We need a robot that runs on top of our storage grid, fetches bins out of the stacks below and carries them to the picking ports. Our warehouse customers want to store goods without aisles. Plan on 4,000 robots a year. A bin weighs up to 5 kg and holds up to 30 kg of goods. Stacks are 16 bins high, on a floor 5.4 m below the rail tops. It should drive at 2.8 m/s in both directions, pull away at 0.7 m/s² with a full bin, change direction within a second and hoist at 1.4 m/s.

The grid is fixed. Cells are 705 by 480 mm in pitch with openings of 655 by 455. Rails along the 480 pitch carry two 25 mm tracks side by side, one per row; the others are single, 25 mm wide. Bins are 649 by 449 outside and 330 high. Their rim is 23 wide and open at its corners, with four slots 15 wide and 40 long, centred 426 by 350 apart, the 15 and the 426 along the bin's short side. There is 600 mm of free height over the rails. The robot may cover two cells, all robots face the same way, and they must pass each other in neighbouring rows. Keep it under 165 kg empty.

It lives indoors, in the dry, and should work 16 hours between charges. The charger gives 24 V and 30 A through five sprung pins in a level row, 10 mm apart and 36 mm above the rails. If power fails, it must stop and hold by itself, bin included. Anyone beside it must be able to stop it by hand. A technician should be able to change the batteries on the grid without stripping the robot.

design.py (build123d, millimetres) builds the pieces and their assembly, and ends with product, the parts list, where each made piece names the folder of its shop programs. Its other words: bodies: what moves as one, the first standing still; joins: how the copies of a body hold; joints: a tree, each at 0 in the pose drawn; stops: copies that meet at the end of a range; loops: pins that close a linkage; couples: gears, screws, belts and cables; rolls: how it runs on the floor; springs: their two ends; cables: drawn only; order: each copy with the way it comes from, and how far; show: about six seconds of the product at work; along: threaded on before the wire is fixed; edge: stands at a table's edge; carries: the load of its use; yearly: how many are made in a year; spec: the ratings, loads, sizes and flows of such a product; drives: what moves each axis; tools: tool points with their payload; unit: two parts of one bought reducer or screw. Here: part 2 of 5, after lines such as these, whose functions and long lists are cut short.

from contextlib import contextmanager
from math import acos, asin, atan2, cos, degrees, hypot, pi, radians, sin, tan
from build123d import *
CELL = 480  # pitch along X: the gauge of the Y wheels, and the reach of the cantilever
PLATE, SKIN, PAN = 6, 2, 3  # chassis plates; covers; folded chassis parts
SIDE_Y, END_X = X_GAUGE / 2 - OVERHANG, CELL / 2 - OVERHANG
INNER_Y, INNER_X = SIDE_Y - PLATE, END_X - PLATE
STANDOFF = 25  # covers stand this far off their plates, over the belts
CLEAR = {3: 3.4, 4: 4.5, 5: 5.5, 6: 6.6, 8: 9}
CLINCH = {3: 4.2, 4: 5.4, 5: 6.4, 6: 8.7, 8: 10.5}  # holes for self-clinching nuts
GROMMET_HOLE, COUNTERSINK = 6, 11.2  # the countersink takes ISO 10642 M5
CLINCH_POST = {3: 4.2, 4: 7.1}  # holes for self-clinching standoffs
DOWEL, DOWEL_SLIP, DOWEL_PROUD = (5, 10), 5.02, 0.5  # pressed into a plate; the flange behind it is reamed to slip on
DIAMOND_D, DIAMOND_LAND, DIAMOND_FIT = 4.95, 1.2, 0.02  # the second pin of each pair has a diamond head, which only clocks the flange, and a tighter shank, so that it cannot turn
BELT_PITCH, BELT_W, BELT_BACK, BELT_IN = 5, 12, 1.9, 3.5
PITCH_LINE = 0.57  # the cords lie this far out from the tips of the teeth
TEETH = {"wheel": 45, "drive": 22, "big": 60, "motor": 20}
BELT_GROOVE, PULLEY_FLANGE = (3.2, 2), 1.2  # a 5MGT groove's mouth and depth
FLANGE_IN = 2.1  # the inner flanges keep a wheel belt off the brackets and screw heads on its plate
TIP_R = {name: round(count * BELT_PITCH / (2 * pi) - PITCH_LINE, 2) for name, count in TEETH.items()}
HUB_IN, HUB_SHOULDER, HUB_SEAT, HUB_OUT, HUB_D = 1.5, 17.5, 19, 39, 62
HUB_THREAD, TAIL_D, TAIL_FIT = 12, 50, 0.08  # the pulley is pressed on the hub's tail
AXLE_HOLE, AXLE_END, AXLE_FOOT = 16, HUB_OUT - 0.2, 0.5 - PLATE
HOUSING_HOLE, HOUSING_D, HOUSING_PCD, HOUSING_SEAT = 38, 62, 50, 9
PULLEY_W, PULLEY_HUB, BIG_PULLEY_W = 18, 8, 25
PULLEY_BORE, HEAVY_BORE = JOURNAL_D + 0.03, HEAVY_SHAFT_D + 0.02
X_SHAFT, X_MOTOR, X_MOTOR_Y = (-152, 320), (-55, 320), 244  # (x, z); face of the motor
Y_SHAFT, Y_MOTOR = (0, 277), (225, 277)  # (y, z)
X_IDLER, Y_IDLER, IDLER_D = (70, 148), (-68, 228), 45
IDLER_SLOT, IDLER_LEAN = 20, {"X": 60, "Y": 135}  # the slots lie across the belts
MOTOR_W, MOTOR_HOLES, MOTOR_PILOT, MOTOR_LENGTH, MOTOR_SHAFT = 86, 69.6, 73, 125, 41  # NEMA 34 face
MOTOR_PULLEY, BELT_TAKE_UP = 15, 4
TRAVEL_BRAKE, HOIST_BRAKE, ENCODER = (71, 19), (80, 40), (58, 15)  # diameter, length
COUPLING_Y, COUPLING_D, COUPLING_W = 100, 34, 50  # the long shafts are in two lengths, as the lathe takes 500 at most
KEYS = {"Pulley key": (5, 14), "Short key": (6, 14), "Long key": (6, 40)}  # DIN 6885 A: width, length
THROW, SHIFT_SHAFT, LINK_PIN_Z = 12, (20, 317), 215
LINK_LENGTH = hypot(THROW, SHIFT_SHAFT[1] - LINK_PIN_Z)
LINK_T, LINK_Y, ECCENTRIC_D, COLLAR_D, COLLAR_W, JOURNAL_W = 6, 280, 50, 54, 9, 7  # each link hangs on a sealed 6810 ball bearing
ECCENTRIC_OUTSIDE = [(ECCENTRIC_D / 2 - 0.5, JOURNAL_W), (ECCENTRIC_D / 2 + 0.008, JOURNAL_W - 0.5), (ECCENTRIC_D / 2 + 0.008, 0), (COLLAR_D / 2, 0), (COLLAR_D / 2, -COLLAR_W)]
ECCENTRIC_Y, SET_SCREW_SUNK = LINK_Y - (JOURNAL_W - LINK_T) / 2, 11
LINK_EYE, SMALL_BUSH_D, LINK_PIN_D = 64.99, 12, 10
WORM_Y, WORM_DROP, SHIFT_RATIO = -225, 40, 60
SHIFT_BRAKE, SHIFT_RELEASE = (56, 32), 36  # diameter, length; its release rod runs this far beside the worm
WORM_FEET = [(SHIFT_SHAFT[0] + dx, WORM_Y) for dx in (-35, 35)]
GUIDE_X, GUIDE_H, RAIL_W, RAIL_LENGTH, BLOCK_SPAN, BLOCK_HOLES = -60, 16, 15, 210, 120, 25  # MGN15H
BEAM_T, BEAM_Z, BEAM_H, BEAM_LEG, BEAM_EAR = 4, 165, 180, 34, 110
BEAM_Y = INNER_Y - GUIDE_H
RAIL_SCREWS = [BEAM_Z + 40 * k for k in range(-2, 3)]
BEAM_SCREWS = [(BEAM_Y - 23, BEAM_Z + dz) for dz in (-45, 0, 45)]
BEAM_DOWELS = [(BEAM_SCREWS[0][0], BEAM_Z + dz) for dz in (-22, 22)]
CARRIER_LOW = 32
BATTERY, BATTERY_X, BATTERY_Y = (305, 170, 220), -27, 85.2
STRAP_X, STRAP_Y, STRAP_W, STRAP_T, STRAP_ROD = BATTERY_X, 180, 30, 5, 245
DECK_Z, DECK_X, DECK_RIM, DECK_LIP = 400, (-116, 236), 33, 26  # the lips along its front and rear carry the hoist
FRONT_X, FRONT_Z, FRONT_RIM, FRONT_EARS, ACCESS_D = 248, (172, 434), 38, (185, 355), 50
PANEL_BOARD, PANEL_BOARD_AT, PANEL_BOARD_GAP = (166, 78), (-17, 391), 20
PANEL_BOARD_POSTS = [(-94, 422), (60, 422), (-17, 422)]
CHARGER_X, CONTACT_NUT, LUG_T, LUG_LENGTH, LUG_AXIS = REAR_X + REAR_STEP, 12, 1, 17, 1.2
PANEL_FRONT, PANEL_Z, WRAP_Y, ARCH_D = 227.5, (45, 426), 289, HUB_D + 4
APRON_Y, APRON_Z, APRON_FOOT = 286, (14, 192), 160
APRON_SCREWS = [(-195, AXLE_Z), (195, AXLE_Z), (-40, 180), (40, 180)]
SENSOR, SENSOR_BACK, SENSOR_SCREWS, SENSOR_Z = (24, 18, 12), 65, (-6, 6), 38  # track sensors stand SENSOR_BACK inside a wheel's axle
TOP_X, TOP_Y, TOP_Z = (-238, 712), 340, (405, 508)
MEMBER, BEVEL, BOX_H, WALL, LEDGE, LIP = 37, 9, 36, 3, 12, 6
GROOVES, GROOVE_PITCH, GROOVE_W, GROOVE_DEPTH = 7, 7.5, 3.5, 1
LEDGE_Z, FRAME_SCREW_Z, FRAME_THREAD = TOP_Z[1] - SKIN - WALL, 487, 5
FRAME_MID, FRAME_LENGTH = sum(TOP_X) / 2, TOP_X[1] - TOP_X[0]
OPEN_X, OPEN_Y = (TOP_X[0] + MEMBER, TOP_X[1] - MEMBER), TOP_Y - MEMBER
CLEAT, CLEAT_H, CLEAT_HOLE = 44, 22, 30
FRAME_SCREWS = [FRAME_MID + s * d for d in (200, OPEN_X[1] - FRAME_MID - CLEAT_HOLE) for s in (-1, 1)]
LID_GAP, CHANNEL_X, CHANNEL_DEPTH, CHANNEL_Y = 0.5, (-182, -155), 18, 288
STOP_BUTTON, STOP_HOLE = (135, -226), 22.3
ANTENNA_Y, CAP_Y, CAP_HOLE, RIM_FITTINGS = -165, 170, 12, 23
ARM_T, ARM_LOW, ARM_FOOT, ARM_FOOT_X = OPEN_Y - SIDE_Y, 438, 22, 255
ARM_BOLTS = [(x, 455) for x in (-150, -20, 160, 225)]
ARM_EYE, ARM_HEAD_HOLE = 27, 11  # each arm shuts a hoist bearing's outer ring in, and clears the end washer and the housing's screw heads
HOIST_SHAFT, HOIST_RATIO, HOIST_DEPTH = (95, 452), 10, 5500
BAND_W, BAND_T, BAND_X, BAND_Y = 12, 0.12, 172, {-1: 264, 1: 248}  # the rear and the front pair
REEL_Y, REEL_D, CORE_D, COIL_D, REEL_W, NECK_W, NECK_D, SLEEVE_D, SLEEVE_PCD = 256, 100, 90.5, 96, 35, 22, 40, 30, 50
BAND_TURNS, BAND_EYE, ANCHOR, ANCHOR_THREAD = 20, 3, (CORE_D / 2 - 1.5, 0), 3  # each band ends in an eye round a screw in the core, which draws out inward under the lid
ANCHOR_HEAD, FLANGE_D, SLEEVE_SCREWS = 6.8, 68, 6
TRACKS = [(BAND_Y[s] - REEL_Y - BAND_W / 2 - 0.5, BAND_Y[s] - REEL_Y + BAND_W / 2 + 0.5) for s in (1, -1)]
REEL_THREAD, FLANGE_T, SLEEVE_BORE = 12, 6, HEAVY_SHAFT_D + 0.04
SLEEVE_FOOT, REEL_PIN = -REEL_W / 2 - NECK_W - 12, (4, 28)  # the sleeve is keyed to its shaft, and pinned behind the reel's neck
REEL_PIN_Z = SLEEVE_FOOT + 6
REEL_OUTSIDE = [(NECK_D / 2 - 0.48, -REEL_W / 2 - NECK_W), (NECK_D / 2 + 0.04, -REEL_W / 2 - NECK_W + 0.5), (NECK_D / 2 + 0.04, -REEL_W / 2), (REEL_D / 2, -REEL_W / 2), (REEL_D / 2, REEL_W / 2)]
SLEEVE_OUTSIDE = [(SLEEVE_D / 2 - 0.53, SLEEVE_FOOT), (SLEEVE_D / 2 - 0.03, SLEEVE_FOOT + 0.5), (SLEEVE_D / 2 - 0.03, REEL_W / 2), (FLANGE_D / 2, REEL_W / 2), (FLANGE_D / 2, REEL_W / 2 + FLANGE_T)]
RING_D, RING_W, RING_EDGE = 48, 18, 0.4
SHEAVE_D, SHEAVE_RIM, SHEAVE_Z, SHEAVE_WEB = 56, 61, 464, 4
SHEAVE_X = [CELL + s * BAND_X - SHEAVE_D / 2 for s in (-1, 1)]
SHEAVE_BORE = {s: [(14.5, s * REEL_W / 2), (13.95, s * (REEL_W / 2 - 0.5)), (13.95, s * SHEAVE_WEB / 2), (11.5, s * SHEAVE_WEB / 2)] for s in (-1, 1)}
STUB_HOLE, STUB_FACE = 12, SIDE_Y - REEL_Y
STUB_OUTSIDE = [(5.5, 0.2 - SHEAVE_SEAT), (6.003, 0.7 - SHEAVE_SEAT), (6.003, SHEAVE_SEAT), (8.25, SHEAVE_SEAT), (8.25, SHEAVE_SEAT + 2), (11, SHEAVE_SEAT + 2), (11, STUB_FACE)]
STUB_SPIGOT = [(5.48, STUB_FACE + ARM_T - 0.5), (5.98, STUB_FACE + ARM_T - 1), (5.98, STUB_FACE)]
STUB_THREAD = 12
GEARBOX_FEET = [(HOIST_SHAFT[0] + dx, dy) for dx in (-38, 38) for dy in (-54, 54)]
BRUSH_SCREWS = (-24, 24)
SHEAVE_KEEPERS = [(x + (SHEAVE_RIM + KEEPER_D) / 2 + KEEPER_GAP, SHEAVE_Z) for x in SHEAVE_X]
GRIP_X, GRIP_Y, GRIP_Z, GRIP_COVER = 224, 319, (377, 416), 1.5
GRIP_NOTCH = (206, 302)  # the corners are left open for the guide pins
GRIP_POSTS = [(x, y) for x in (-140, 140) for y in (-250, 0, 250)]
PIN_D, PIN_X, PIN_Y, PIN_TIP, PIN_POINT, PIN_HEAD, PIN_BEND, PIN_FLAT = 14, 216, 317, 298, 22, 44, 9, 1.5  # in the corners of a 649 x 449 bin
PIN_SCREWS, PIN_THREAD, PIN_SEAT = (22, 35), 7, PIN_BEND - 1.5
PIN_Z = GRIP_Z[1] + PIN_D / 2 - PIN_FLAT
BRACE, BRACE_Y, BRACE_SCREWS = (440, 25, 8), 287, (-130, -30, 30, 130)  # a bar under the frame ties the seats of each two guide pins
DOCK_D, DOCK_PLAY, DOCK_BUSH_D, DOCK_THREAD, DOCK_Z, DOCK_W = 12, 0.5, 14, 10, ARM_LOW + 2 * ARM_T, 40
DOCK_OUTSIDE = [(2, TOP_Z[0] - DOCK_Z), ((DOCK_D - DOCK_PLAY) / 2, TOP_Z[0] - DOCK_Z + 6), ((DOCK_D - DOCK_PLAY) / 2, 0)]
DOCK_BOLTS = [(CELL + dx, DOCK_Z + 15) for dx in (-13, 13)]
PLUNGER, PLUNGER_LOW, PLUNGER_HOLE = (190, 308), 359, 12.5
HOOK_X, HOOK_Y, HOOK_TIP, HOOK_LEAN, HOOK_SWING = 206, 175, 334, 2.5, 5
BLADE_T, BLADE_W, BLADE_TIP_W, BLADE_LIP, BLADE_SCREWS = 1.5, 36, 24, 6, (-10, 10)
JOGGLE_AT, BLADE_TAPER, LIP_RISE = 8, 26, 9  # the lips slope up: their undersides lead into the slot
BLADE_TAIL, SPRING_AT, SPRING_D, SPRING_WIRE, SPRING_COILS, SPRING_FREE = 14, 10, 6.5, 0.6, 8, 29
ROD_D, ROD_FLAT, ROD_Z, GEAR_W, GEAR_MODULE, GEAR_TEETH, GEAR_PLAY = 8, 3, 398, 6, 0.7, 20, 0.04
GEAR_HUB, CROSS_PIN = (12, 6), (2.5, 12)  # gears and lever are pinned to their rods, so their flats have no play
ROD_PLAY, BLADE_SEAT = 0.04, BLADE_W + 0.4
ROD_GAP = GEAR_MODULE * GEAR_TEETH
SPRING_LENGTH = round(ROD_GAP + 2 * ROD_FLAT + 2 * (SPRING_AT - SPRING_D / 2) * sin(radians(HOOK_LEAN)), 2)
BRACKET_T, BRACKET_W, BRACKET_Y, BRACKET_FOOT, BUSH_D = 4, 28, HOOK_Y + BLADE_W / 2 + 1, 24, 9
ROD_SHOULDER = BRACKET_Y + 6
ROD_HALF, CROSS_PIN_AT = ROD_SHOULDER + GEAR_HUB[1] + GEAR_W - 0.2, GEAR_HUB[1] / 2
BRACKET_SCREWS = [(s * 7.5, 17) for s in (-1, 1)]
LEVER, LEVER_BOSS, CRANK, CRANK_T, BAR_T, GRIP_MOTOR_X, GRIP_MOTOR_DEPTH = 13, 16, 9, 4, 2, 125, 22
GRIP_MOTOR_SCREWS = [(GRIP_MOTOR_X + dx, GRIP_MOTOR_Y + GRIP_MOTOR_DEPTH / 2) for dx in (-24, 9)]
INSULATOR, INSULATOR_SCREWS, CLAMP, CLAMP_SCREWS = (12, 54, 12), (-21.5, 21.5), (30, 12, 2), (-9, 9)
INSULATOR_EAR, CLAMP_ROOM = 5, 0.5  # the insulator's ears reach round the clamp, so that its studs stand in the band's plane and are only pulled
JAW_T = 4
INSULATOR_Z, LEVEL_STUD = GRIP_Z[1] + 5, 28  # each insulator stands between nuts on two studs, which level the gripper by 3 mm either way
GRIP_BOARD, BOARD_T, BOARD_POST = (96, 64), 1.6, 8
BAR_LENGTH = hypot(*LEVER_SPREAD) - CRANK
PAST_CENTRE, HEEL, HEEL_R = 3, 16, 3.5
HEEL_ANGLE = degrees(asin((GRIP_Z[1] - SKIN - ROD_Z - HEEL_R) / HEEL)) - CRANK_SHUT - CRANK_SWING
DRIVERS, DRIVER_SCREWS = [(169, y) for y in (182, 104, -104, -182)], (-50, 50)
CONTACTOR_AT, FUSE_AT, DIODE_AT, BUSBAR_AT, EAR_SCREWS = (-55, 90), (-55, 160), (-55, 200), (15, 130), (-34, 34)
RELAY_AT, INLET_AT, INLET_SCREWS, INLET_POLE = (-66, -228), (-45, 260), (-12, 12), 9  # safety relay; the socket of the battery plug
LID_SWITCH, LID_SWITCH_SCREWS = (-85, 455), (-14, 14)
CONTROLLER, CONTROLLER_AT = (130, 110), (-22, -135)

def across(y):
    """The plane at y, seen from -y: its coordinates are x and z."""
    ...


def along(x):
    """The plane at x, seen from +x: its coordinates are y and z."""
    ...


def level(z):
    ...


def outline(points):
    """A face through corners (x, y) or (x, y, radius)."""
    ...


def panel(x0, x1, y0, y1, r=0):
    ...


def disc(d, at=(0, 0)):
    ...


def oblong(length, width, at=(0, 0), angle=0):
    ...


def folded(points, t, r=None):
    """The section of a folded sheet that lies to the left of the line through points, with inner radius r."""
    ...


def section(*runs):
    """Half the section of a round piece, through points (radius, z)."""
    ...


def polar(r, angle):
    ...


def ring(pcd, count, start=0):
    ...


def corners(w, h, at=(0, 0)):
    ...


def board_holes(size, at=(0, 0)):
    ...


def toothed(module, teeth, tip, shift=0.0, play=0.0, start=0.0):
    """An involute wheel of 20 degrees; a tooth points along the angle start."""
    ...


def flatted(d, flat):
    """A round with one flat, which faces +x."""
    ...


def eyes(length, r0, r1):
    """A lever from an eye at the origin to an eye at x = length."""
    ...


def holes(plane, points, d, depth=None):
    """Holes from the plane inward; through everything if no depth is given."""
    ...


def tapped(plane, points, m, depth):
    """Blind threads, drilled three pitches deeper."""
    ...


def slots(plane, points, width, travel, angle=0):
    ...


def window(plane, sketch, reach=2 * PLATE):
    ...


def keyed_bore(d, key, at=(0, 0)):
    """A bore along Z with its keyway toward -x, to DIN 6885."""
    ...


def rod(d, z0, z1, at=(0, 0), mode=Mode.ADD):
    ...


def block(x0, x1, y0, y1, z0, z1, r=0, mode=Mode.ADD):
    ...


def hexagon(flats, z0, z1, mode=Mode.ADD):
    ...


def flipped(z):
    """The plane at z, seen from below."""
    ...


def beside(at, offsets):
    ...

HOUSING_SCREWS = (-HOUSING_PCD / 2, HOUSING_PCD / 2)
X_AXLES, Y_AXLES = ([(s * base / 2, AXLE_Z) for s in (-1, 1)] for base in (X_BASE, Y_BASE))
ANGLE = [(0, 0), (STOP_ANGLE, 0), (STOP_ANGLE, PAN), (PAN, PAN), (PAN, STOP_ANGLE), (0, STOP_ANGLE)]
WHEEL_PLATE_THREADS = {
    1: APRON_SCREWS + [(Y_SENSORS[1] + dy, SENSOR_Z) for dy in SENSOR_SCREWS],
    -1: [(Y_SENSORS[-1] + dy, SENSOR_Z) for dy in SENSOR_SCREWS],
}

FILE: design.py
def wheel_plate(end):
    shoulder, top = BEAM_Z + BEAM_EAR / 2 + 5, Y_SHAFT[1] + HOUSING_D / 2 + 4
    ear = [(BEAM_Y, Y_MOTOR[1] + 50, 10), (165, Y_MOTOR[1] + 50, 20), (130, top, 20)] if end > 0 else [(BEAM_Y, shoulder, 6), (150, shoulder, 20), (35, top, 20)]
    with BuildPart() as part:
        extrude(along(0) * outline([(-BEAM_Y, CARRIER_LOW - 2, 6), (BEAM_Y, CARRIER_LOW - 2, 6), *ear, (-35, top, 20), (-150, shoulder, 20), (-BEAM_Y, shoulder, 6)]), amount=PLATE / 2, both=True)
        window(along(0), outline([(-140, 62, 12), (140, 62, 12), (70, 160, 15), (-70, 160, 15)]))
        holes(along(0), Y_AXLES, AXLE_HOLE)
        holes(along(0), [Y_SHAFT], HOUSING_HOLE)
        holes(along(0), beside(Y_SHAFT, HOUSING_SCREWS) + [(s * y, z) for y, z in BEAM_SCREWS for s in (-1, 1)], CLEAR[5])
        holes(along(0), WHEEL_PLATE_THREADS[end], 4)
        holes(along(0), BEAM_DOWELS, DOWEL[0])
        slots(along(0), [Y_IDLER], CLEAR[8], IDLER_SLOT, IDLER_LEAN["Y"])
        if end > 0:
            slots(along(0), [Y_MOTOR], MOTOR_PILOT + 0.5, BELT_TAKE_UP)
            slots(along(0), corners(MOTOR_HOLES, MOTOR_HOLES, Y_MOTOR), CLEAR[5], BELT_TAKE_UP)
    return part.part


def make_front_wheel_plate():
    return wheel_plate(1)


def make_rear_wheel_plate():
    return wheel_plate(-1)


def make_carrier_beam():
    """Its origin lies on its outer face. It is alike above and below, so one piece serves both sides."""
    with BuildPart() as part:
        extrude(across(0) * panel(14 - INNER_X, INNER_X - 14, -BEAM_H / 2, BEAM_H / 2, 10), amount=BEAM_T)
        extrude(level(0) * folded([(INNER_X, -BEAM_LEG), (INNER_X, 0), (-INNER_X, 0), (-INNER_X, -BEAM_LEG)], BEAM_T), amount=BEAM_EAR / 2, both=True)
        window(across(0), panel(55, 150, -45, 45, 15))
        window(across(0), panel(-155, -100, -45, 45, 15))
        holes(across(0), [p for s in (-1, 1) for p in corners(BLOCK_HOLES, BLOCK_HOLES, (GUIDE_X, s * BLOCK_SPAN / 2))], CLEAR[3])
        holes(across(0), [(SHIFT_SHAFT[0], s * (LINK_PIN_Z - BEAM_Z)) for s in (-1, 1)], CLINCH[8])
        holes(along(0), [(y - BEAM_Y, z - BEAM_Z) for y, z in BEAM_SCREWS], CLINCH[5])
        holes(along(0), [(y - BEAM_Y, z - BEAM_Z) for y, z in BEAM_DOWELS], DOWEL_SLIP)
    return part.part


def make_eccentric():
    with BuildPart() as part:
        revolve(section([(0, JOURNAL_W)], ECCENTRIC_OUTSIDE, [(0, -COLLAR_W)]), Axis.Z)
        keyed_bore(HEAVY_BORE, 6, (THROW, 0))
        rim = Plane((-COLLAR_D / 2, 0, -COLLAR_W / 2), z_dir=(-1, 0, 0))
        holes(rim, [(0, 0)], 5, COLLAR_D / 2 + THROW)  # set screw on the key
        holes(rim, [(0, 0)], CLEAR[5], SET_SCREW_SUNK)
    return part.part


def make_shift_link():
    with BuildPart() as part:
        extrude(eyes(LINK_LENGTH, round(LINK_EYE) / 2 + 6.5, SMALL_BUSH_D / 2 + 7), amount=LINK_T)
        holes(Plane.XY, [(0, 0)], LINK_EYE)
        holes(Plane.XY, [(LINK_LENGTH, 0)], SMALL_BUSH_D)
    return part.part


def make_front_apron():
    (z0, z1), face = APRON_Z, END_X + STANDOFF + SKIN
    with BuildPart() as part:
        extrude(along(face) * panel(-APRON_Y, APRON_Y, z0 + 3 * SKIN, z1, 3), amount=-SKIN)
        extrude(across(0) * folded([(face - 22, z0), (face, z0), (face, z1)], SKIN), amount=APRON_FOOT, both=True)
        holes(along(face), Y_AXLES, ARCH_D)
        holes(along(face), APRON_SCREWS, CLEAR[4])
    return part.part


# ======== Cantilever, top frame and lid


def make_left_arm():
    x0, x1 = OPEN_X[0] + LID_GAP, OPEN_X[1] - LID_GAP
    with BuildPart() as part:
        extrude(across(OPEN_Y) * outline([(x0, ARM_LOW, 5), (ARM_FOOT_X - 6, ARM_LOW), (ARM_FOOT_X - 6, ARM_LOW + 12), (x1, ARM_LOW + 12), (x1, LEDGE_Z), (x0, LEDGE_Z)]), amount=ARM_T)
        extrude(across(OPEN_Y) * disc(90, HOIST_SHAFT), amount=ARM_T)
        extrude(along(ARM_FOOT_X) * folded([(SIDE_Y, LEDGE_Z), (SIDE_Y, ARM_LOW), (SIDE_Y + ARM_FOOT, ARM_LOW)], ARM_T), amount=x1 - ARM_FOOT_X)  # the gripper's plungers meet this foot
        holes(across(0), [HOIST_SHAFT], ARM_EYE)
        holes(across(0), beside(HOIST_SHAFT, HOUSING_SCREWS), ARM_HEAD_HOLE)
        holes(across(0), ARM_BOLTS, CLEAR[6])
        holes(across(0), [(x, FRAME_SCREW_Z) for x in FRAME_SCREWS], CLEAR[5])
        holes(across(0), [(x, SHEAVE_Z) for x in SHEAVE_X], STUB_HOLE)
        holes(across(0), DOCK_BOLTS, CLEAR[5])
        holes(across(0), SHEAVE_KEEPERS, 4)
    return part.part


def make_right_arm():
    with BuildPart() as part:
        add(mirror(make_left_arm(), Plane.XZ, mode=Mode.PRIVATE))
    return part.part


DOCK_HOLES = [(x - CELL, z - DOCK_Z) for x, z in DOCK_BOLTS]


def make_dock_bracket():
    """The pin's hole is wide, so that the pin is set with the gripper docked."""
    with BuildPart() as part:
        extrude(across(0) * outline(ANGLE), amount=DOCK_W / 2, both=True)
        holes(along(0), DOCK_HOLES, CLEAR[5])
        holes(Plane.XY, [(SIDE_Y - BRACE_Y, 0)], CLEAR[6])
    return part.part


def make_dock_pin():
    with BuildPart() as part:
        revolve(section([(0, DOCK_OUTSIDE[0][1])], DOCK_OUTSIDE, [(0, 0)]), Axis.Z)
        tapped(level(0), [(0, 0)], 5, DOCK_THREAD)
    return part.part


def frame_profile():
    """Outline and chamber of the top frame's extrusion: inward from its outer face, and height."""
    low, top = TOP_Z
    box = top - BOX_H
    grooves = [box - 2 - GROOVE_PITCH * k for k in range(GROOVES)]
    ribs = [p for z in grooves for p in ((0, z), (GROOVE_DEPTH, z - 0.7), (GROOVE_DEPTH, z - GROOVE_W + 0.7), (0, z - GROOVE_W))]
    skirt = [(0, low + 9), (2, low), (LIP, low), (LIP, low + WALL), (WALL + 1, low + 2 * WALL), (WALL + 1, box)]
    ledge = [(MEMBER, box), (MEMBER, LEDGE_Z), (MEMBER + LEDGE, LEDGE_Z), (MEMBER + LEDGE, top - SKIN), (MEMBER, top - SKIN), (MEMBER, top)]
    chamber = [(WALL + 1, box + WALL), (MEMBER - FRAME_THREAD, box + WALL), (MEMBER - FRAME_THREAD, top - WALL), (BEVEL + 2.5, top - WALL)]
    return [(BEVEL, top), (0, box), *ribs, *skirt, *ledge], chamber


def frame_member(length):
    """Adds a mitred member along X; +y points into the frame."""
    outer, chamber = frame_profile()
    extrude(along(0) * outline(outer), amount=length / 2, both=True)
    extrude(along(0) * outline(chamber), amount=length / 2, both=True, mode=Mode.SUBTRACT)
    for s in (-1, 1):
        window(level(TOP_Z[0]), outline([(s * length / 2, 0), (s * length / 2, 60), (s * (length / 2 - 60), 60)]), 200)


INSIDE_MEMBER = Plane((0, MEMBER, 0), x_dir=(-1, 0, 0), z_dir=(0, 1, 0))
END_SCREWS = [s * (SIDE_Y - CLEAT_HOLE) for s in (-1, 1)]
SIDE_SCREWS = [x - FRAME_MID for x in FRAME_SCREWS]


def make_side_member():
    with BuildPart() as part:
        frame_member(FRAME_LENGTH)
        holes(INSIDE_MEMBER, [(x, FRAME_SCREW_Z) for x in SIDE_SCREWS], 5, FRAME_THREAD + 1)
    return part.part


def make_front_member():
    with BuildPart() as part:
        frame_member(2 * TOP_Y)
        holes(INSIDE_MEMBER, [(x, FRAME_SCREW_Z) for x in END_SCREWS], 5, FRAME_THREAD + 1)
    return part.part


def make_rear_member():
    with BuildPart() as part:
        frame_member(2 * TOP_Y)
        holes(INSIDE_MEMBER, [(x, FRAME_SCREW_Z) for x in END_SCREWS], 5, FRAME_THREAD + 1)
        holes(level(TOP_Z[1]), [(-ANTENNA_Y, RIM_FITTINGS)], 6, WALL + 1)
        holes(level(TOP_Z[1]), [(-CAP_Y, RIM_FITTINGS)], CAP_HOLE, WALL + 1)
        holes(flipped(TOP_Z[1] - BOX_H), [(-ANTENNA_Y, -RIM_FITTINGS)], GROMMET_HOLE, WALL + 1)  # antenna lead
    return part.part


def make_frame_cleat():
    with BuildPart() as part:
        extrude(folded([(0, CLEAT), (0, 0), (CLEAT, 0)], PAN), amount=CLEAT_H / 2, both=True)
        holes(across(0), [(CLEAT_HOLE, 0)], CLEAR[5])
        holes(along(0), [(CLEAT_HOLE, 0)], CLEAR[5])
    return part.part


def make_lid():
    x0, x1, half, low = OPEN_X[0] + LID_GAP, OPEN_X[1] - LID_GAP, OPEN_Y - LID_GAP, TOP_Z[1] - SKIN
    c0, c1 = CHANNEL_X[0] - SKIN, CHANNEL_X[1] + SKIN
    with BuildPart() as part:
        extrude(across(0) * folded([(x0, low), (c0, low), (c0, low - CHANNEL_DEPTH), (c1, low - CHANNEL_DEPTH), (c1, low), (x1, low)], SKIN), amount=CHANNEL_Y, both=True)
        block(x0, c0 - 2 * SKIN, -half, half, low, low + SKIN, 1)
        block(c1 + 2 * SKIN, x1, -half, half, low, low + SKIN, 1)
        holes(Plane.XY, [STOP_BUTTON], STOP_HOLE)
    return part.part


# ======== Hoist


def band_tracks(rim_d, core_d):
    for z0, z1 in TRACKS:
        revolve(section([(core_d / 2, z0), (rim_d, z0), (rim_d, z1), (core_d / 2, z1)]), Axis.Z, mode=Mode.SUBTRACT)


def make_reel():
    with BuildPart() as part:
        revolve(section([(SLEEVE_D / 2, REEL_OUTSIDE[0][1])], REEL_OUTSIDE, [(SLEEVE_D / 2, REEL_W / 2)]), Axis.Z)
        band_tracks(REEL_D, CORE_D)
        tapped(level(REEL_W / 2), ring(SLEEVE_PCD, SLEEVE_SCREWS), 5, REEL_THREAD)
        with Locations(flipped(-REEL_W / 2)), Locations(ANCHOR):
            CounterSinkHole((BAND_EYE + 1) / 2, ANCHOR_HEAD / 2, REEL_W - ANCHOR_THREAD, counter_sink_angle=90)
        holes(Plane.XY, [ANCHOR], BAND_EYE)
    return part.part


def make_reel_sleeve():
    with BuildPart() as part:
        revolve(section([(0, SLEEVE_OUTSIDE[0][1])], SLEEVE_OUTSIDE, [(0, SLEEVE_OUTSIDE[-1][1])]), Axis.Z)
        keyed_bore(SLEEVE_BORE, 6)
        holes(across(0), [(0, REEL_PIN_Z)], REEL_PIN[0])
        holes(Plane.XY, ring(SLEEVE_PCD, SLEEVE_SCREWS), CLEAR[5])
    return part.part


def make_slip_ring():
    with BuildPart() as part:
        rod(RING_D, 0, RING_W)
        holes(Plane.XY, [(0, 0)], NECK_D)
        chamfer(part.edges().filter_by(GeomType.CIRCLE), RING_EDGE)
    return part.part


def make_sheave():
    with BuildPart() as part:
        revolve(section(SHEAVE_BORE[1], SHEAVE_BORE[-1][::-1], [(SHEAVE_RIM / 2, -REEL_W / 2), (SHEAVE_RIM / 2, REEL_W / 2)]), Axis.Z)
        band_tracks(SHEAVE_RIM, SHEAVE_D)
    return part.part


def make_sheave_axle():
    tip, foot = STUB_OUTSIDE[0][1], STUB_SPIGOT[0][1]
    with BuildPart() as part:
        revolve(section([(0, tip)], STUB_OUTSIDE, STUB_SPIGOT[::-1], [(0, foot)]), Axis.Z)
        tapped(flipped(tip), [(0, 0)], 5, STUB_THREAD)
        tapped(level(foot), [(0, 0)], 5, STUB_THREAD)
    return part.part


# ======== Gripper


def both_sides(points):
    """The points, and the same turned half round the gripper's middle."""
    return [(s * x, s * y) for s in (1, -1) for x, y in points]


PIN_HOLES = [p for back in PIN_SCREWS for p in corners(2 * PIN_X, 2 * (PIN_Y - back))]
BRACKET_HOLES = both_sides([(HOOK_X + dx, s * (BRACKET_Y + dy)) for dx, dy in BRACKET_SCREWS for s in (-1, 1)])
CLAMPS = [(s * BAND_X, t * BAND_Y[s]) for s in (-1, 1) for t in (-1, 1)]
INSULATOR_HOLES = [(x, y + dy) for x, y in CLAMPS for dy in INSULATOR_SCREWS]
BRACE_HOLES = [(x, t * BRACE_Y) for x in BRACE_SCREWS for t in (-1, 1)]
LEAD_HOLES = [(BAND_X + 2, t * (BAND_Y[1] - 32)) for t in (-1, 1)]

def make_gripper_frame():
    low, top = GRIP_Z
    with BuildPart() as part:
        extrude(along(0) * folded([(GRIP_Y, low), (GRIP_Y, top), (-GRIP_Y, top), (-GRIP_Y, low)], SKIN), amount=GRIP_NOTCH[0], both=True)
        extrude(across(0) * folded([(GRIP_X, low), (GRIP_X, top), (-GRIP_X, top), (-GRIP_X, low)], SKIN), amount=GRIP_NOTCH[1], both=True)
        holes(Plane.XY, PIN_HOLES + BRACKET_HOLES + BRACE_HOLES, CLEAR[4])
        holes(Plane.XY, INSULATOR_HOLES, 4)
        holes(Plane.XY, both_sides([(0, BRACE_Y)]), DOCK_BUSH_D + 1)
        holes(Plane.XY, both_sides(GRIP_MOTOR_SCREWS), CLEAR[3])
        holes(Plane.XY, corners(2 * PLUNGER[0], 2 * PLUNGER[1]), PLUNGER_HOLE)
        holes(Plane.XY, GRIP_POSTS, CLINCH_POST[4])
        holes(Plane.XY, board_holes(GRIP_BOARD), CLINCH_POST[3])
        holes(Plane.XY, LEAD_HOLES, GROMMET_HOLE)
    return part.part


BRACE_PIN_HOLES = [(x, y - BRACE_Y) for x, y in PIN_HOLES if y > 0]


def make_gripper_brace():
    length, width, height = BRACE
    with BuildPart() as part:
        block(-length / 2, length / 2, -width / 2, width / 2, -height, 0)
        holes(Plane.XY, BRACE_PIN_HOLES, CLEAR[4])
        holes(Plane.XY, beside((0, 0), BRACE_SCREWS), 4)
        holes(Plane.XY, [(0, 0)], DOCK_BUSH_D)
    return part.part


def make_gripper_cover():
    x, y = GRIP_X - SKIN - 0.5, GRIP_Y - SKIN - 0.5
    with BuildPart() as part:
        block(-x, x, -GRIP_NOTCH[1], GRIP_NOTCH[1], 0, GRIP_COVER, 3)
        block(-GRIP_NOTCH[0], GRIP_NOTCH[0], -y, y, 0, GRIP_COVER, 3)
        for u, v in corners(2 * (HOOK_X + 2), 2 * HOOK_Y):
            window(Plane.XY, panel(u - 17, u + 17, v - BLADE_W / 2 - 2, v + BLADE_W / 2 + 2))
        holes(Plane.XY, corners(2 * PLUNGER[0], 2 * PLUNGER[1]), 10)
        holes(Plane.XY, GRIP_POSTS, CLEAR[4])
    return part.part


def guide_pin_blank():
    """As forged: the leg hangs down the Z axis, the head lies along +x."""
    r, tip = PIN_D / 2, PIN_TIP - PIN_Z
    with BuildPart() as part:
        with BuildSketch(Plane.XZ):
            with BuildLine():
                Polyline((r, tip + PIN_POINT), (r, -PIN_BEND), (0, -PIN_BEND), (0, tip), (1.2, tip + 0.3))
                TangentArc((r, tip + PIN_POINT), (1.2, tip + 0.3), tangent=(0, -1))
            make_face()
        revolve(axis=Axis.Z)
        revolve(level(-PIN_BEND) * disc(PIN_D), Axis((PIN_BEND, 0, -PIN_BEND), (0, 1, 0)), 90)
        revolve(Plane.XY * outline([(PIN_BEND, 0), (PIN_HEAD + 0.4, 0), (PIN_HEAD - 0.4, r, 3), (PIN_BEND, r)]), Axis.X)
    return part.part


def make_guide_pin():
    with BuildPart() as part:
        add(guide_pin_blank())
        window(across(0), panel(PIN_SEAT, PIN_HEAD + 10, PIN_FLAT - PIN_D / 2, -PIN_D - 8, 4))  # the seat on the gripper frame
        tapped(flipped(PIN_FLAT - PIN_D / 2), beside((0, 0), PIN_SCREWS), 4, PIN_THREAD)
    return part.part


def make_hook_rod():
    with BuildPart() as part:
        rod(ROD_D - ROD_PLAY, -ROD_HALF, ROD_HALF)
        for s in (-1, 1):
            block(ROD_FLAT, ROD_D, -ROD_D, ROD_D, *sorted((s * ROD_SHOULDER, s * ROD_HALF)), mode=Mode.SUBTRACT)
            block(ROD_FLAT, ROD_D, -ROD_D, ROD_D, s * HOOK_Y - BLADE_SEAT / 2, s * HOOK_Y + BLADE_SEAT / 2, mode=Mode.SUBTRACT)
        holes(along(0), [(0, s * HOOK_Y + dz) for s in (-1, 1) for dz in BLADE_SCREWS], 3)
        holes(along(0), [(0, s * (ROD_SHOULDER + CROSS_PIN_AT)) for s in (-1, 1)], CROSS_PIN[0])
    return part.part


def hook_blade(joggle):
    """Its origin lies on its rod's axis; +y points down to the lip that takes the bin's rim."""
    x, tip, w = ROD_FLAT - joggle, ROD_Z - HOOK_TIP - joggle * sin(radians(HOOK_SWING - HOOK_LEAN)), BLADE_W / 2
    step = [(x, JOGGLE_AT + joggle), (ROD_FLAT, JOGGLE_AT)] if joggle else []
    with BuildPart() as part:
        extrude(folded([(x + BLADE_LIP, tip - BLADE_LIP * tan(radians(LIP_RISE))), (x, tip), *step, (ROD_FLAT, -BLADE_TAIL)], BLADE_T, 1.5 * BLADE_T), amount=w, both=True)
        for s in (-1, 1):
            window(along(0), outline([(BLADE_TAPER, s * w), (tip - 8, s * BLADE_TIP_W / 2), (tip + 1, s * BLADE_TIP_W / 2), (tip + 1, s * w)]), 20)
        holes(along(0), [(0, dz) for dz in BLADE_SCREWS], CLEAR[3])
        holes(along(0), [(-SPRING_AT, 0)], 3)  # a screw's shank is the spring's spigot
    return part.part


def make_outer_blade():
    return hook_blade(0)


def make_inner_blade():
    """It steps over to hang back to back with the outer blade."""
    return hook_blade(ROD_GAP)


def make_hook_spring():
    with BuildPart() as part:
        rod(SPRING_D, 0, SPRING_LENGTH)
        holes(Plane.XY, [(0, 0)], SPRING_D - 2 * SPRING_WIRE)
    return part.part


def make_hook_bracket():
    """Its origin lies between the rods, on the face toward the blades."""
    top = GRIP_Z[1] - SKIN - ROD_Z
    with BuildPart() as part:
        extrude(along(0) * folded([(BRACKET_FOOT, top), (0, top), (0, -9)], BRACKET_T), amount=BRACKET_W / 2, both=True)
        holes(across(0), beside((0, 0), (-ROD_GAP / 2, ROD_GAP / 2)), BUSH_D)
        holes(level(top), BRACKET_SCREWS, 4, BRACKET_T)
    return part.part


def hook_gear_blank():
    """As sintered."""
    with BuildPart() as part:
        rod(GEAR_HUB[0], 0, GEAR_HUB[1])
        extrude(level(GEAR_HUB[1]) * toothed(GEAR_MODULE, GEAR_TEETH, GEAR_MODULE * (GEAR_TEETH / 2 + 1), play=GEAR_PLAY, start=90 / GEAR_TEETH), amount=GEAR_W)
        window(Plane.XY, flatted(ROD_D + 0.06, ROD_FLAT + 0.04), 20)
    return part.part


def make_hook_gear():
    with BuildPart() as part:
        add(hook_gear_blank())
        holes(along(0), [(0, CROSS_PIN_AT)], CROSS_PIN[0])
    return part.part


def hook_lever_blank():
    """As cut."""
    with BuildPart() as part:
        extrude(Rot(0, 0, 90 - HOOK_LEAN) * eyes(LEVER, LEVER_BOSS / 2, 4.5), amount=GEAR_W)
        window(Plane.XY, flatted(ROD_D + 0.1, ROD_FLAT + 0.07))
        holes(Plane.XY, [polar(LEVER, 90 - HOOK_LEAN)], 3)
    return part.part


def make_hook_lever():
    with BuildPart() as part:
        add(hook_lever_blank())
        holes(along(0), [(0, GEAR_W - CROSS_PIN_AT)], CROSS_PIN[0])
    return part.part


def make_gripper_crank():
    with BuildPart() as part:
        extrude(eyes(CRANK, 7, 4.5), amount=CRANK_T)
        extrude(Rot(0, 0, HEEL_ANGLE) * eyes(HEEL, 7, HEEL_R), amount=CRANK_T)
        window(Plane.XY, flatted(6.1, 2.57))
        holes(Plane.XY, [(CRANK, 0)], 3)
    return part.part


def make_gripper_bar():
    with BuildPart() as part:
        extrude(eyes(BAR_LENGTH, 4.5, 4.5), amount=BAR_T)
        holes(Plane.XY, [(0, 0), (BAR_LENGTH, 0)], 4)
    return part.part


def band_insulator_blank():
    """As cut. Its origin lies in the band's plane."""
    (w, length, h), notch = INSULATOR, CLAMP[0] / 2 + CLAMP_ROOM
    with BuildPart() as part:
        block(-JAW_T - w, INSULATOR_EAR, -length / 2, length / 2, 0, h, 2)
        block(-JAW_T, 2 * INSULATOR_EAR, -notch, notch, 0, h, CLAMP_ROOM, Mode.SUBTRACT)
    return part.part


def make_band_insulator():
    with BuildPart() as part:
        add(band_insulator_blank())
        holes(Plane.XY, [(0, y) for y in INSULATOR_SCREWS], CLEAR[4])
        holes(along(0), [(y, INSULATOR[2] / 2) for y in CLAMP_SCREWS], CLEAR[4])
    return part.part


def clamp_plate(t, hole):
    with BuildPart() as part:
        block(-CLAMP[0] / 2, CLAMP[0] / 2, -CLAMP[1] / 2, CLAMP[1] / 2, 0, t, 2)
        holes(Plane.XY, beside((0, 0), CLAMP_SCREWS), hole)
    return part.part


def make_band_clamp():
    return clamp_plate(CLAMP[2], CLEAR[4])


def make_band_jaw():
    return clamp_plate(JAW_T, 4)


# ======== Boards

# The panel board is seen from behind the robot: its x is the robot's -y.
on_panel_board = lambda y, z: (PANEL_BOARD_AT[0] - y, z - PANEL_BOARD_AT[1])
BOARD_HOLES = {"controller": board_holes(CONTROLLER), "gripper": board_holes(GRIP_BOARD), "panel": [on_panel_board(*p) for p in PANEL_BOARD_POSTS]}


def board(size, points):
    with BuildPart() as part:
        block(-size[0] / 2, size[0] / 2, -size[1] / 2, size[1] / 2, 0, BOARD_T)
        holes(Plane.XY, points, 3.2)
    return part.part


def make_controller_board():
    return board(CONTROLLER, BOARD_HOLES["controller"])


def make_gripper_board():
    return board(GRIP_BOARD, BOARD_HOLES["gripper"])


def make_panel_board():
    return board(PANEL_BOARD, BOARD_HOLES["panel"])


# ======== Standard parts

HEADS = {3: (5.5, 2.5), 4: (7, 3), 5: (8.5, 4), 6: (10, 5), 8: (13, 6)}  # ISO 4762: head, key
BUTTONS = {3: (5.7, 1.65, 2), 4: (7.6, 2.2, 2.5), 5: (9.5, 2.75, 3), 6: (10.5, 3.3, 4)}  # ISO 7380: head, height, key
CLINCH_BODY = {4: (7.9, 2), 5: (8.7, 2), 6: (11, 4), 8: (12.7, 5.5)}
BEARINGS = {6001: (12, 28, 8), 6002: (15, 32, 9), 6003: (17, 35, 10), 6810: (50, 65, 7)}


def shank(m, length):
    return [(m / 2, 0.5 - length), (m / 2 - 0.5, -length), (0, -length)]


def make_cap_screw(m, length):
    head, key = HEADS[m]
    with BuildPart() as part:
        revolve(section([(0, m), (0.45 * head, m), (head / 2, 0.9 * m), (head / 2, 0), (m / 2, 0)], shank(m, length)), Axis.Z)
        hexagon(key, 0.45 * m, m, Mode.SUBTRACT)
    return part.part


def make_button_screw(m, length):
    head, h, key = BUTTONS[m]
    with BuildPart() as part:
        revolve(section([(0, h), (0.22 * head, h), (0.45 * head, 0.4 * h), (head / 2, 0.15 * h), (head / 2, 0), (m / 2, 0)], shank(m, length)), Axis.Z)
        hexagon(key, 0.3 * h, h, Mode.SUBTRACT)
    return part.part


def make_countersunk_screw(m, length):
    with BuildPart() as part:
        revolve(section([(0, 0), (1.12 * m, 0), (m / 2, -0.62 * m)], shank(m, length)), Axis.Z)
        hexagon(BUTTONS[m][2], -0.44 * m, 0, Mode.SUBTRACT)
    return part.part


def make_tapping_screw():
    with BuildPart() as part:
        revolve(section([(0, 2.4), (1.8, 2.4), (2.75, 1.4), (2.75, 0), (1.45, 0), (1.45, -7.2), (0.3, -9.5), (0, -9.5)]), Axis.Z)
    return part.part


def make_set_screw(m, length):
    with BuildPart() as part:
        revolve(section([(0, 0), (m / 2, 0)], shank(m, length)), Axis.Z)
        hexagon(m / 2, -2.3, 0, Mode.SUBTRACT)
    return part.part


def make_threaded_rod():
    with BuildPart() as part:
        rod(6, -STRAP_ROD, 0)
    return part.part


def make_dowel(d, length):
    with BuildPart() as part:
        rod(d, 0, length)
        chamfer(part.edges().filter_by(GeomType.CIRCLE), d / 10)
    return part.part


def make_diamond_pin():
    """Its head lies at z = 0, with the lands toward +y and -y."""
    (d, length), land = DOWEL, DIAMOND_LAND / 2
    head = length - DOWEL_PROUD - PLATE
    with BuildPart() as part:
        rod(DIAMOND_D, 0, head)
        rod(d + DIAMOND_FIT, head, length)
        chamfer([part.edges().filter_by(GeomType.CIRCLE).sort_by(Axis.Z)[k] for k in (0, -1)], d / 10)
        for s in (-1, 1):
            extrude(outline([(s * land, -d / 2), (s * d, -d / 2), (s * d, d / 2), (s * land, d / 2), (s * 0.38 * d, 0)][::s]), amount=head, mode=Mode.SUBTRACT)
    return part.part


def make_level_stud():
    with BuildPart() as part:
        rod(4, 0, LEVEL_STUD)
        chamfer(part.edges().sort_by(Axis.Z)[-1], 0.45)
    return part.part


def make_shoulder_screw(d, length, m, thread, head, head_h):
    with BuildPart() as part:
        rod(m, -thread, 0)
        rod(d, 0, length)
        rod(head, length, length + head_h)
        hexagon(HEADS[m][1] - 0.5, length + head_h / 3, length + head_h, Mode.SUBTRACT)
    return part.part


def make_nut(m, flats, h, collar=0):
    with BuildPart() as part:
        hexagon(flats, 0, h)
        if collar:
            rod(flats - 0.6, h, h + collar)
        holes(Plane.XY, [(0, 0)], m)
    return part.part


def make_sleeve(bore, d, length):
    """Washers, spacers, plain bushes, clinch standoffs."""
    with BuildPart() as part:
        rod(d, 0, length)
        holes(Plane.XY, [(0, 0)], bore)
    return part.part


def make_flanged_bush():
    with BuildPart() as part:
        rod(BUSH_D + 0.06, -5, 0)
        rod(13, 0, 0.5)
        holes(Plane.XY, [(0, 0)], ROD_D + 0.03)
    return part.part


def make_dock_bush():
    with BuildPart() as part:
        rod(DOCK_BUSH_D + 0.06, -8, 0)
        rod(20, 0, 1)
        holes(Plane.XY, [(0, 0)], DOCK_D)
    return part.part


def make_clinch_nut(m):
    d, h = CLINCH_BODY[m]
    with BuildPart() as part:
        rod(d, 0, h)
        rod(CLINCH[m] + (0.09 if m == 8 else 0), -0.9, 0)
        holes(Plane.XY, [(0, 0)], m)
    return part.part


def make_cover_standoff():
    with BuildPart() as part:
        hexagon(7, 0, STANDOFF)
        rod(4, -PLATE, 0)
        holes(level(STANDOFF), [(0, 0)], 4, 10)
    return part.part


def make_bearing_ring(size, outer):
    bore, d, width = BEARINGS[size]
    race = bore + 0.32 * (d - bore)
    return make_sleeve(race + 0.1, d, width) if outer else make_sleeve(bore, race, width)


def make_key(name):
    width, length = KEYS[name]
    with BuildPart() as part:
        extrude(oblong(length - 0.1, width), amount=width)
    return part.part


# ======== Bought drive parts


def pulley_teeth(name, z0, z1):
    """Adds a wheel with the round grooves of a 5MGT belt."""
    r, step = TIP_R[name], 360 / TEETH[name]
    half = degrees(BELT_GROOVE[0] / 2 / r)
    with BuildSketch() as sketch:
        with BuildLine():
            for k in range(TEETH[name]):
                ThreePointArc(polar(r, k * step - half), polar(r - BELT_GROOVE[1], k * step), polar(r, k * step + half))
                ThreePointArc(*[polar(r, k * step + a) for a in (half, step / 2, step - half)])
        make_face()
    extrude(level(z0) * sketch.sketch, amount=z1 - z0)


def flanged_teeth(name, z0, z1):
    d = round(2 * TIP_R[name] + 4.5)
    rod(d, z0, z0 + PULLEY_FLANGE)
    pulley_teeth(name, z0 + PULLEY_FLANGE, z1 - PULLEY_FLANGE)
    rod(d, z1 - PULLEY_FLANGE, z1)


def make_wheel_pulley():
    with BuildPart() as part:
        flanged_teeth("wheel", FLANGE_IN, HUB_SHOULDER)
        holes(Plane.XY, [(0, 0)], TAIL_D)
    return part.part


def make_drive_pulley():
    with BuildPart() as part:
        rod(20, 0, FLANGE_IN)
        flanged_teeth("drive", FLANGE_IN, PULLEY_W)
        keyed_bore(PULLEY_BORE, 5)
    return part.part


def make_motor_pulley():
    with BuildPart() as part:
        rod(26, 0, 9)
        flanged_teeth("motor", 9, MOTOR_SHAFT - MOTOR_PULLEY)
        keyed_bore(14.02, 5)
        holes(along(13), [(0, 4.5)], 4, 13)
    return part.part


def make_big_pulley():
    with BuildPart() as part:
        pulley_teeth("big", 0, BIG_PULLEY_W - PULLEY_HUB)
        rod(36, BIG_PULLEY_W - PULLEY_HUB, BIG_PULLEY_W)
        keyed_bore(PULLEY_BORE, 5)
        holes(along(18), [(0, BIG_PULLEY_W - PULLEY_HUB / 2)], 5, 18)
    return part.part


def make_coupling():
    with BuildPart() as part:
        rod(COUPLING_D, -COUPLING_W / 2, COUPLING_W / 2)
        chamfer(part.edges().filter_by(GeomType.CIRCLE), 1)
        keyed_bore(PULLEY_BORE, 5)
        holes(along(COUPLING_D / 2), corners(24, COUPLING_W / 2), 8.5, 9)
        for s in (-1, 1):
            block(-0.6, 0.6, s * (COUPLING_D / 2 - 3), s * COUPLING_D, -COUPLING_W, COUPLING_W, mode=Mode.SUBTRACT)
    return part.part


# Each belt runs anticlockwise round these wheels; a negative radius is a roller on its back.
BELTS = {
    "X wheel belt": [*((at, TIP_R["wheel"]) for at in X_AXLES), (X_IDLER, -IDLER_D / 2 - BELT_BACK), (X_SHAFT, TIP_R["drive"])],
    "Y wheel belt": [*((at, TIP_R["wheel"]) for at in Y_AXLES), (Y_SHAFT, TIP_R["drive"]), (Y_IDLER, -IDLER_D / 2 - BELT_BACK)],
    "X motor belt": [(X_SHAFT, TIP_R["big"]), (X_MOTOR, TIP_R["motor"])],
    "Y motor belt": [(Y_SHAFT, TIP_R["big"]), (Y_MOTOR, TIP_R["motor"])],
}


def belt_line(name, out):
    """The face inside a belt, out from the tips of the teeth."""
    wheels = [(Vector(*at), r + out) for at, r in BELTS[name]]
    pairs = list(zip(wheels, wheels[1:] + wheels[:1]))
    normals = [degrees(atan2((b - a).Y, (b - a).X) - acos((ra - rb) / (b - a).length)) for (a, ra), (b, rb) in pairs]
    with BuildSketch() as sketch:
        with BuildLine():
            for ((a, ra), (b, rb)), n, m in zip(pairs, normals, normals[1:] + normals[:1]):
                wrap = (m - n) % 360 if rb > 0 else -((n - m) % 360)
                Line(a + Vector(*polar(ra, n)), b + Vector(*polar(rb, n)))
                ThreePointArc(*[b + Vector(*polar(rb, n + wrap * k / 2)) for k in range(3)])
        make_face()
    return sketch.sketch


def belt_length(name):
    return BELT_PITCH * round(belt_line(name, PITCH_LINE).wire().length / BELT_PITCH)


def make_belt(name):
    with BuildPart() as part:
        extrude(belt_line(name, BELT_BACK), amount=BELT_W)
        extrude(belt_line(name, 0.01), amount=BELT_W, mode=Mode.SUBTRACT)
    return part.part


def make_band():
    step = (COIL_D - CORE_D - 2 * BAND_T) / (4 * BAND_TURNS)
    with BuildPart() as part:
        with BuildSketch():
            with BuildLine():
                ends = [[((-1) ** k * (r + k * step), 0) for k in range(2 * BAND_TURNS + 1)] for r in (CORE_D / 2, CORE_D / 2 + BAND_T)]
                for face in ends:
                    for a, b in zip(face, face[1:]):
                        ThreePointArc(a, ((a[0] + b[0]) / 2, (a[0] - b[0]) / 2), b)
                eyes_ = [CenterArc(ANCHOR, BAND_EYE / 2 + t, 0, -300) @ 1 for t in (0, BAND_T)]
                Line(*eyes_)
                Line(ends[0][-1], ends[1][-1])
            make_face()
        extrude(amount=BAND_W)
    return part.part


def make_idler_stud():
    with BuildPart() as part:
        revolve(section([(0, 19.6), (8, 19.6), (8, 16.6), (5, 16.6), (5, 2.4), (8, 2.4), (8, 0), (4, 0)], shank(8, 15.5)), Axis.Z)
        hexagon(5, 16, 19.6, Mode.SUBTRACT)
    return part.part


def make_guide_rail():
    with BuildPart() as part:
        block(-RAIL_LENGTH / 2, RAIL_LENGTH / 2, -RAIL_W / 2, RAIL_W / 2, 0, 10)
        for s in (-1, 1):
            block(-RAIL_LENGTH, RAIL_LENGTH, s * 6, s * 8, 5.5, 8, mode=Mode.SUBTRACT)
        holes(flipped(0), [(z - BEAM_Z, 0) for z in RAIL_SCREWS], 4, 7.5)
    return part.part


def make_guide_block():
    with BuildPart() as part:
        block(-29.4, 29.4, -16, 16, 4, GUIDE_H)
        block(-30, 30, -7.53, 7.53, 3, 10.3, mode=Mode.SUBTRACT)
        for s in (-1, 1):
            block(-29.4, 29.4, s * 6.03, s * 8, 5.53, 7.97)
        holes(level(GUIDE_H), corners(BLOCK_HOLES, BLOCK_HOLES), 3, 5)
    return part.part


def motor_case(length):
    """Adds an 86 mm motor's body below z = 0, with the room for its rotor and its plug toward -x."""
    h, c = MOTOR_W / 2, MOTOR_W / 2 - 12
    block(-h, h, -h, h, -12, 0, 5)
    extrude(level(-length) * outline([(h, -c), (h, c), (c, h), (-c, h), (-h, c), (-h, -c), (-c, -h), (c, -h)]), amount=length - 12)
    block(-h - 14, -h, -15, 15, 5 - length, 35 - length, 2)
    rod(45, 15 - length, -15, mode=Mode.SUBTRACT)


def make_travel_motor():
    with BuildPart() as part:
        motor_case(MOTOR_LENGTH)
        rod(MOTOR_PILOT, 0, 2)
        holes(Plane.XY, [(0, 0)], 14.06)
        holes(Plane.XY, corners(MOTOR_HOLES, MOTOR_HOLES), 5, 10)
    return part.part


def make_travel_rotor():
    with BuildPart() as part:
        rod(14, -MOTOR_LENGTH - TRAVEL_BRAKE[1] - 8, MOTOR_SHAFT)
        rod(60, -MOTOR_LENGTH - 12, -MOTOR_LENGTH - 6)  # brake disc
        rod(44, 15.1 - MOTOR_LENGTH, -15.1)
        block(-9, 0, -2.5, 2.5, MOTOR_PULLEY + 2, MOTOR_SHAFT - 3)
    return part.part


def make_encoder():
    with BuildPart() as part:
        rod(ENCODER[0], -ENCODER[1], 0)
        chamfer(part.edges().sort_by(Axis.Z)[0], 2)
        holes(Plane.XY, [(0, 0)], 14.2, 9)
    return part.part


GEARBOX_NECK = 75


def make_hoist_gearbox():
    foot = DECK_Z - HOIST_SHAFT[1]
    with BuildPart() as part:
        block(-50, 50, -45, 45, foot, -foot, 6)
        block(-50, 50, -62, 62, foot, foot + 8, 6)
        extrude(along(-GEARBOX_NECK) * disc(80), amount=GEARBOX_NECK - 50)
        holes(Plane.XY, [(x - HOIST_SHAFT[0], y) for x, y in GEARBOX_FEET], CLEAR[6])
        holes(across(0), [(0, 0)], 35.06)
        holes(across(-22.1), [(0, 0)], 84, 44.2)
        holes(along(-30), [(0, 0)], 20.06, GEARBOX_NECK)
    return part.part


def make_hoist_output():
    with BuildPart() as part:
        rod(35, -47, 47)
        rod(80, 10.5, 22)
        rod(42, -22, -12)
        keyed_bore(HEAVY_BORE, 6)
    return part.part


def make_hoist_motor():
    with BuildPart() as part:
        motor_case(MOTOR_LENGTH)
        holes(Plane.XY, [(0, 0)], 14.06)
    return part.part


def make_hoist_rotor():
    with BuildPart() as part:
        rod(14, -MOTOR_LENGTH - HOIST_BRAKE[1] - 8, 0.5)
        rod(44, 15.1 - MOTOR_LENGTH, -15.1)
        rod(20, 0.5, GEARBOX_NECK - 28)
        rod(60, -MOTOR_LENGTH - 12, -MOTOR_LENGTH - 6)  # brake disc
    return part.part


def make_brake(d, length):
    with BuildPart() as part:
        rod(d, -length, 0)
        rod(62, -12.2, -5.8, mode=Mode.SUBTRACT)
        holes(Plane.XY, [(0, 0)], 14.2)
    return part.part


def make_shift_motor():
    with BuildPart() as part:
        block(-50, 50, -28, 28, -WORM_DROP - 32, WORM_DROP, 6)
        extrude(along(50) * disc(62, (0, -WORM_DROP)), amount=135)
        extrude(along(185) * disc(50, (0, -WORM_DROP)), amount=22)  # encoder
        holes(across(0), [(0, 0)], 32.06)
        holes(across(-9.1), [(0, 0)], 64, 18.2)
        holes(along(208), [(0, -WORM_DROP)], 10.06, 260)
        holes(along(20.1), [(0, -WORM_DROP)], 18, 40.2)
        holes(level(WORM_DROP), [(x - SHIFT_SHAFT[0], 0) for x, _ in WORM_FEET], 6, 14)
    return part.part


def make_shift_output():
    with BuildPart() as part:
        rod(32, -31, 31)
        rod(62, -9, 9)
        keyed_bore(HEAVY_BORE, 6)
    return part.part


def make_shift_rotor():
    with BuildPart() as part:
        rod(10, -78, 210)
        rod(46, -62, -56)  # brake disc
        rod(17, -20, 20)
        hexagon(8, 210, 222)  # for shifting by hand, through the front wall
    return part.part


def make_shift_brake():
    """Its origin lies on the worm box's rear face. A rod, pushed through the front wall, opens it by hand."""
    d, length = SHIFT_BRAKE
    with BuildPart() as part:
        rod(d, -length, 0)
        rod(48, -12.2, -5.8, mode=Mode.SUBTRACT)
        block(0, SHIFT_RELEASE + 4, -5, 5, -length, 4 - length)
        rod(5, -length, FRONT_X - 1 - SHIFT_SHAFT[0] + 50, (SHIFT_RELEASE, 0))
        holes(Plane.XY, [(0, 0)], 10.2)
    return part.part


def make_gripper_motor():
    top = GRIP_Z[1] - SKIN - ROD_Z
    with BuildPart() as part:
        block(-31, 15, -top, top, -GRIP_MOTOR_DEPTH, 0, 2)
        extrude(along(-31) * disc(25, (0, -GRIP_MOTOR_DEPTH / 2)), amount=-34)
        rod(22, -GRIP_MOTOR_DEPTH - 7, -GRIP_MOTOR_DEPTH)  # the output's angle sensor
        holes(Plane.XY, [(0, 0)], 6.05, 16)
        holes(Plane((0, top, -GRIP_MOTOR_DEPTH / 2), x_dir=(1, 0, 0), z_dir=(0, 1, 0)), [(x - GRIP_MOTOR_X, 0) for x, _ in GRIP_MOTOR_SCREWS], 3, 6)
    return part.part


def make_gripper_output():
    with BuildPart() as part:
        rod(6, -15.9, 4)
        extrude(level(4) * flatted(6, 2.5), amount=CRANK_T - 0.2)
        holes(level(4 + CRANK_T - 0.2), [(0, 0)], 3, 7)
    return part.part


# ======== Bought electrics

TERMINALS = [(s * 120, 0) for s in (-1, 1)]


def make_battery():
    length, width, height = BATTERY
    with BuildPart() as part:
        block(-length / 2 + 2, length / 2 - 2, -width / 2 + 2, width / 2 - 2, 0, height - 25, 6)
        block(-length / 2, length / 2, -width / 2, width / 2, height - 25, height, 8)
        block(-length / 2, length / 2, -width / 2, width / 2, 0, 20, 8)
        fillet(part.edges().group_by(Axis.Z)[0], 4)
        for at in TERMINALS:
            rod(18, height, height + 15, at)
    return part.part


POLE_COVER, POLE_FUSE = (28, 19), (36, 40)  # across, high


def make_pole_clamp(size):
    with BuildPart() as part:
        block(-size[0] / 2, size[0] / 2, -size[0] / 2, size[0] / 2, 0, size[1], 6)
        holes(flipped(0), [(0, 0)], 18, 15)
    return part.part


def make_battery_socket():
    with BuildPart() as part:
        block(-30, 30, -23, 23, 0, 22, 3)
        block(-30, -20, -19, 19, 4, 18, mode=Mode.SUBTRACT)
        holes(Plane.XY, beside((0, 0), INLET_SCREWS), CLEAR[4])
        holes(level(22), beside((0, 0), INLET_SCREWS), 8, 22 - PAN)
    return part.part


def make_battery_plug():
    with BuildPart() as part:
        block(-80, -30, -23, 23, 1, 22, 3)
        block(-30, -20, -19, 19, 4, 18)
    return part.part


def make_ring_terminal():
    with BuildPart() as part:
        extrude(Rot(0, 0, 90) * eyes(7, 4, 2), amount=LUG_T)
        extrude(across(LUG_LENGTH) * disc(5.6, (0, LUG_AXIS)), amount=LUG_LENGTH - 7)
        holes(Plane.XY, [(0, 0)], 4.3)
    return part.part


def make_cable_clip():
    with BuildPart() as part:
        block(-14, 14, -10, 10, 0, 1, 2)
        block(-10.5, 10.5, -4, 4, 1, 7)
        block(-9, 9, -4, 4, 1, 6, mode=Mode.SUBTRACT)
    return part.part


def eared(length, width, screws):
    """Adds the foot of a unit that two M4 screws hold down."""
    block(-length / 2, length / 2, -width / 2, width / 2, 0, PAN, 3)
    holes(Plane.XY, beside((0, 0), screws), CLEAR[4])


def make_motor_driver():
    with BuildPart() as part:
        eared(110, 70, DRIVER_SCREWS)
        block(-44, 44, -35, 35, PAN, 26, 2)
        block(-44, -30, -30, 30, 26, 38)  # supply and motor terminals
        for y in (-18, 0, 18):  # sockets: encoder, bus in, bus out
            block(24, 36, y - 7, y + 7, 26, 34)
        for x in range(-24, 19, 7):
            block(x, x + 2, -33, 33, 26, 34)
    return part.part


def make_contactor():
    with BuildPart() as part:
        eared(80, 44, EAR_SCREWS)
        rod(44, PAN, 48)
        block(-20, 20, -10, 10, 48, 60, 4)  # cover over the studs
    return part.part


def make_covered_unit(width):
    """Fuse box, diode and safety relay: their terminals lie under a cover."""
    with BuildPart() as part:
        eared(80, width, EAR_SCREWS)
        block(-28, 28, -width / 2, width / 2, PAN, 32, 3)
    return part.part


def make_lid_switch():
    reach = TOP_Z[1] - SKIN - LID_SWITCH[1]
    with BuildPart() as part:
        eared(40, 16, LID_SWITCH_SCREWS)
        block(-8, 8, 8 - reach, 8, PAN, 20, 2)
        extrude(across(8 - reach) * disc(6, (0, 12)), amount=8)
    return part.part


def make_supply_block():
    with BuildPart() as part:
        eared(80, 40, EAR_SCREWS)
        block(-28, 28, -20, 20, PAN, 28, 2)
    return part.part


def make_brush_holder():
    with BuildPart() as part:
        eared(60, 16, BRUSH_SCREWS)
        block(-9, 9, -8, 8, PAN, 22)
        block(-4, 4, -5, 5, 10, 22, mode=Mode.SUBTRACT)
    return part.part


def make_brush():
    with BuildPart() as part:
        block(-4, 4, -5, 5, 10, HOIST_SHAFT[1] - RING_D / 2 - DECK_Z)
    return part.part


def make_track_sensor():
    w, length, h = SENSOR
    with BuildPart() as part:
        block(-w / 2, w / 2, -length / 2 - 2, length / 2 - 2, -h, 0, 2.5)
        holes(Plane.XY, beside((0, 0), (-7, 7)), CLEAR[3])
        holes(flipped(-h), beside((0, 0), (-7, 7)), 6, 3.2)
    return part.part


def make_shift_sensor():
    with BuildPart() as part:
        rod(8, 1.5 - PLATE - GUIDE_H, 8)
    return part.part


def make_plunger_switch():
    top, low = ARM_LOW - GRIP_Z[1] + SKIN, PLUNGER_LOW - GRIP_Z[1] + SKIN
    with BuildPart() as part:
        revolve(section([(0, top), (1.5, top), (3, top - 5), (3, 10), (6, 10), (6, 0), (8, 0), (8, -28), (4, -28), (4, low + 1), (3, low), (0, low)]), Axis.Z)
    return part.part

def make_rocker():
    with BuildPart() as part:
        block(-10.5, 10.5, -7.5, 7.5, 0, 2)
        block(-9.5, 9.5, -6.35, 6.35, -11, 0)
        extrude(across(0) * outline([(-8.3, 2), (8.3, 2), (8.3, 5), (0, 3.1), (-8.3, 3.1)]), amount=5, both=True)
        for x in (-3.5, 3.5):
            block(x - 0.4, x + 0.4, -2.4, 2.4, -17, -11)
    return part.part
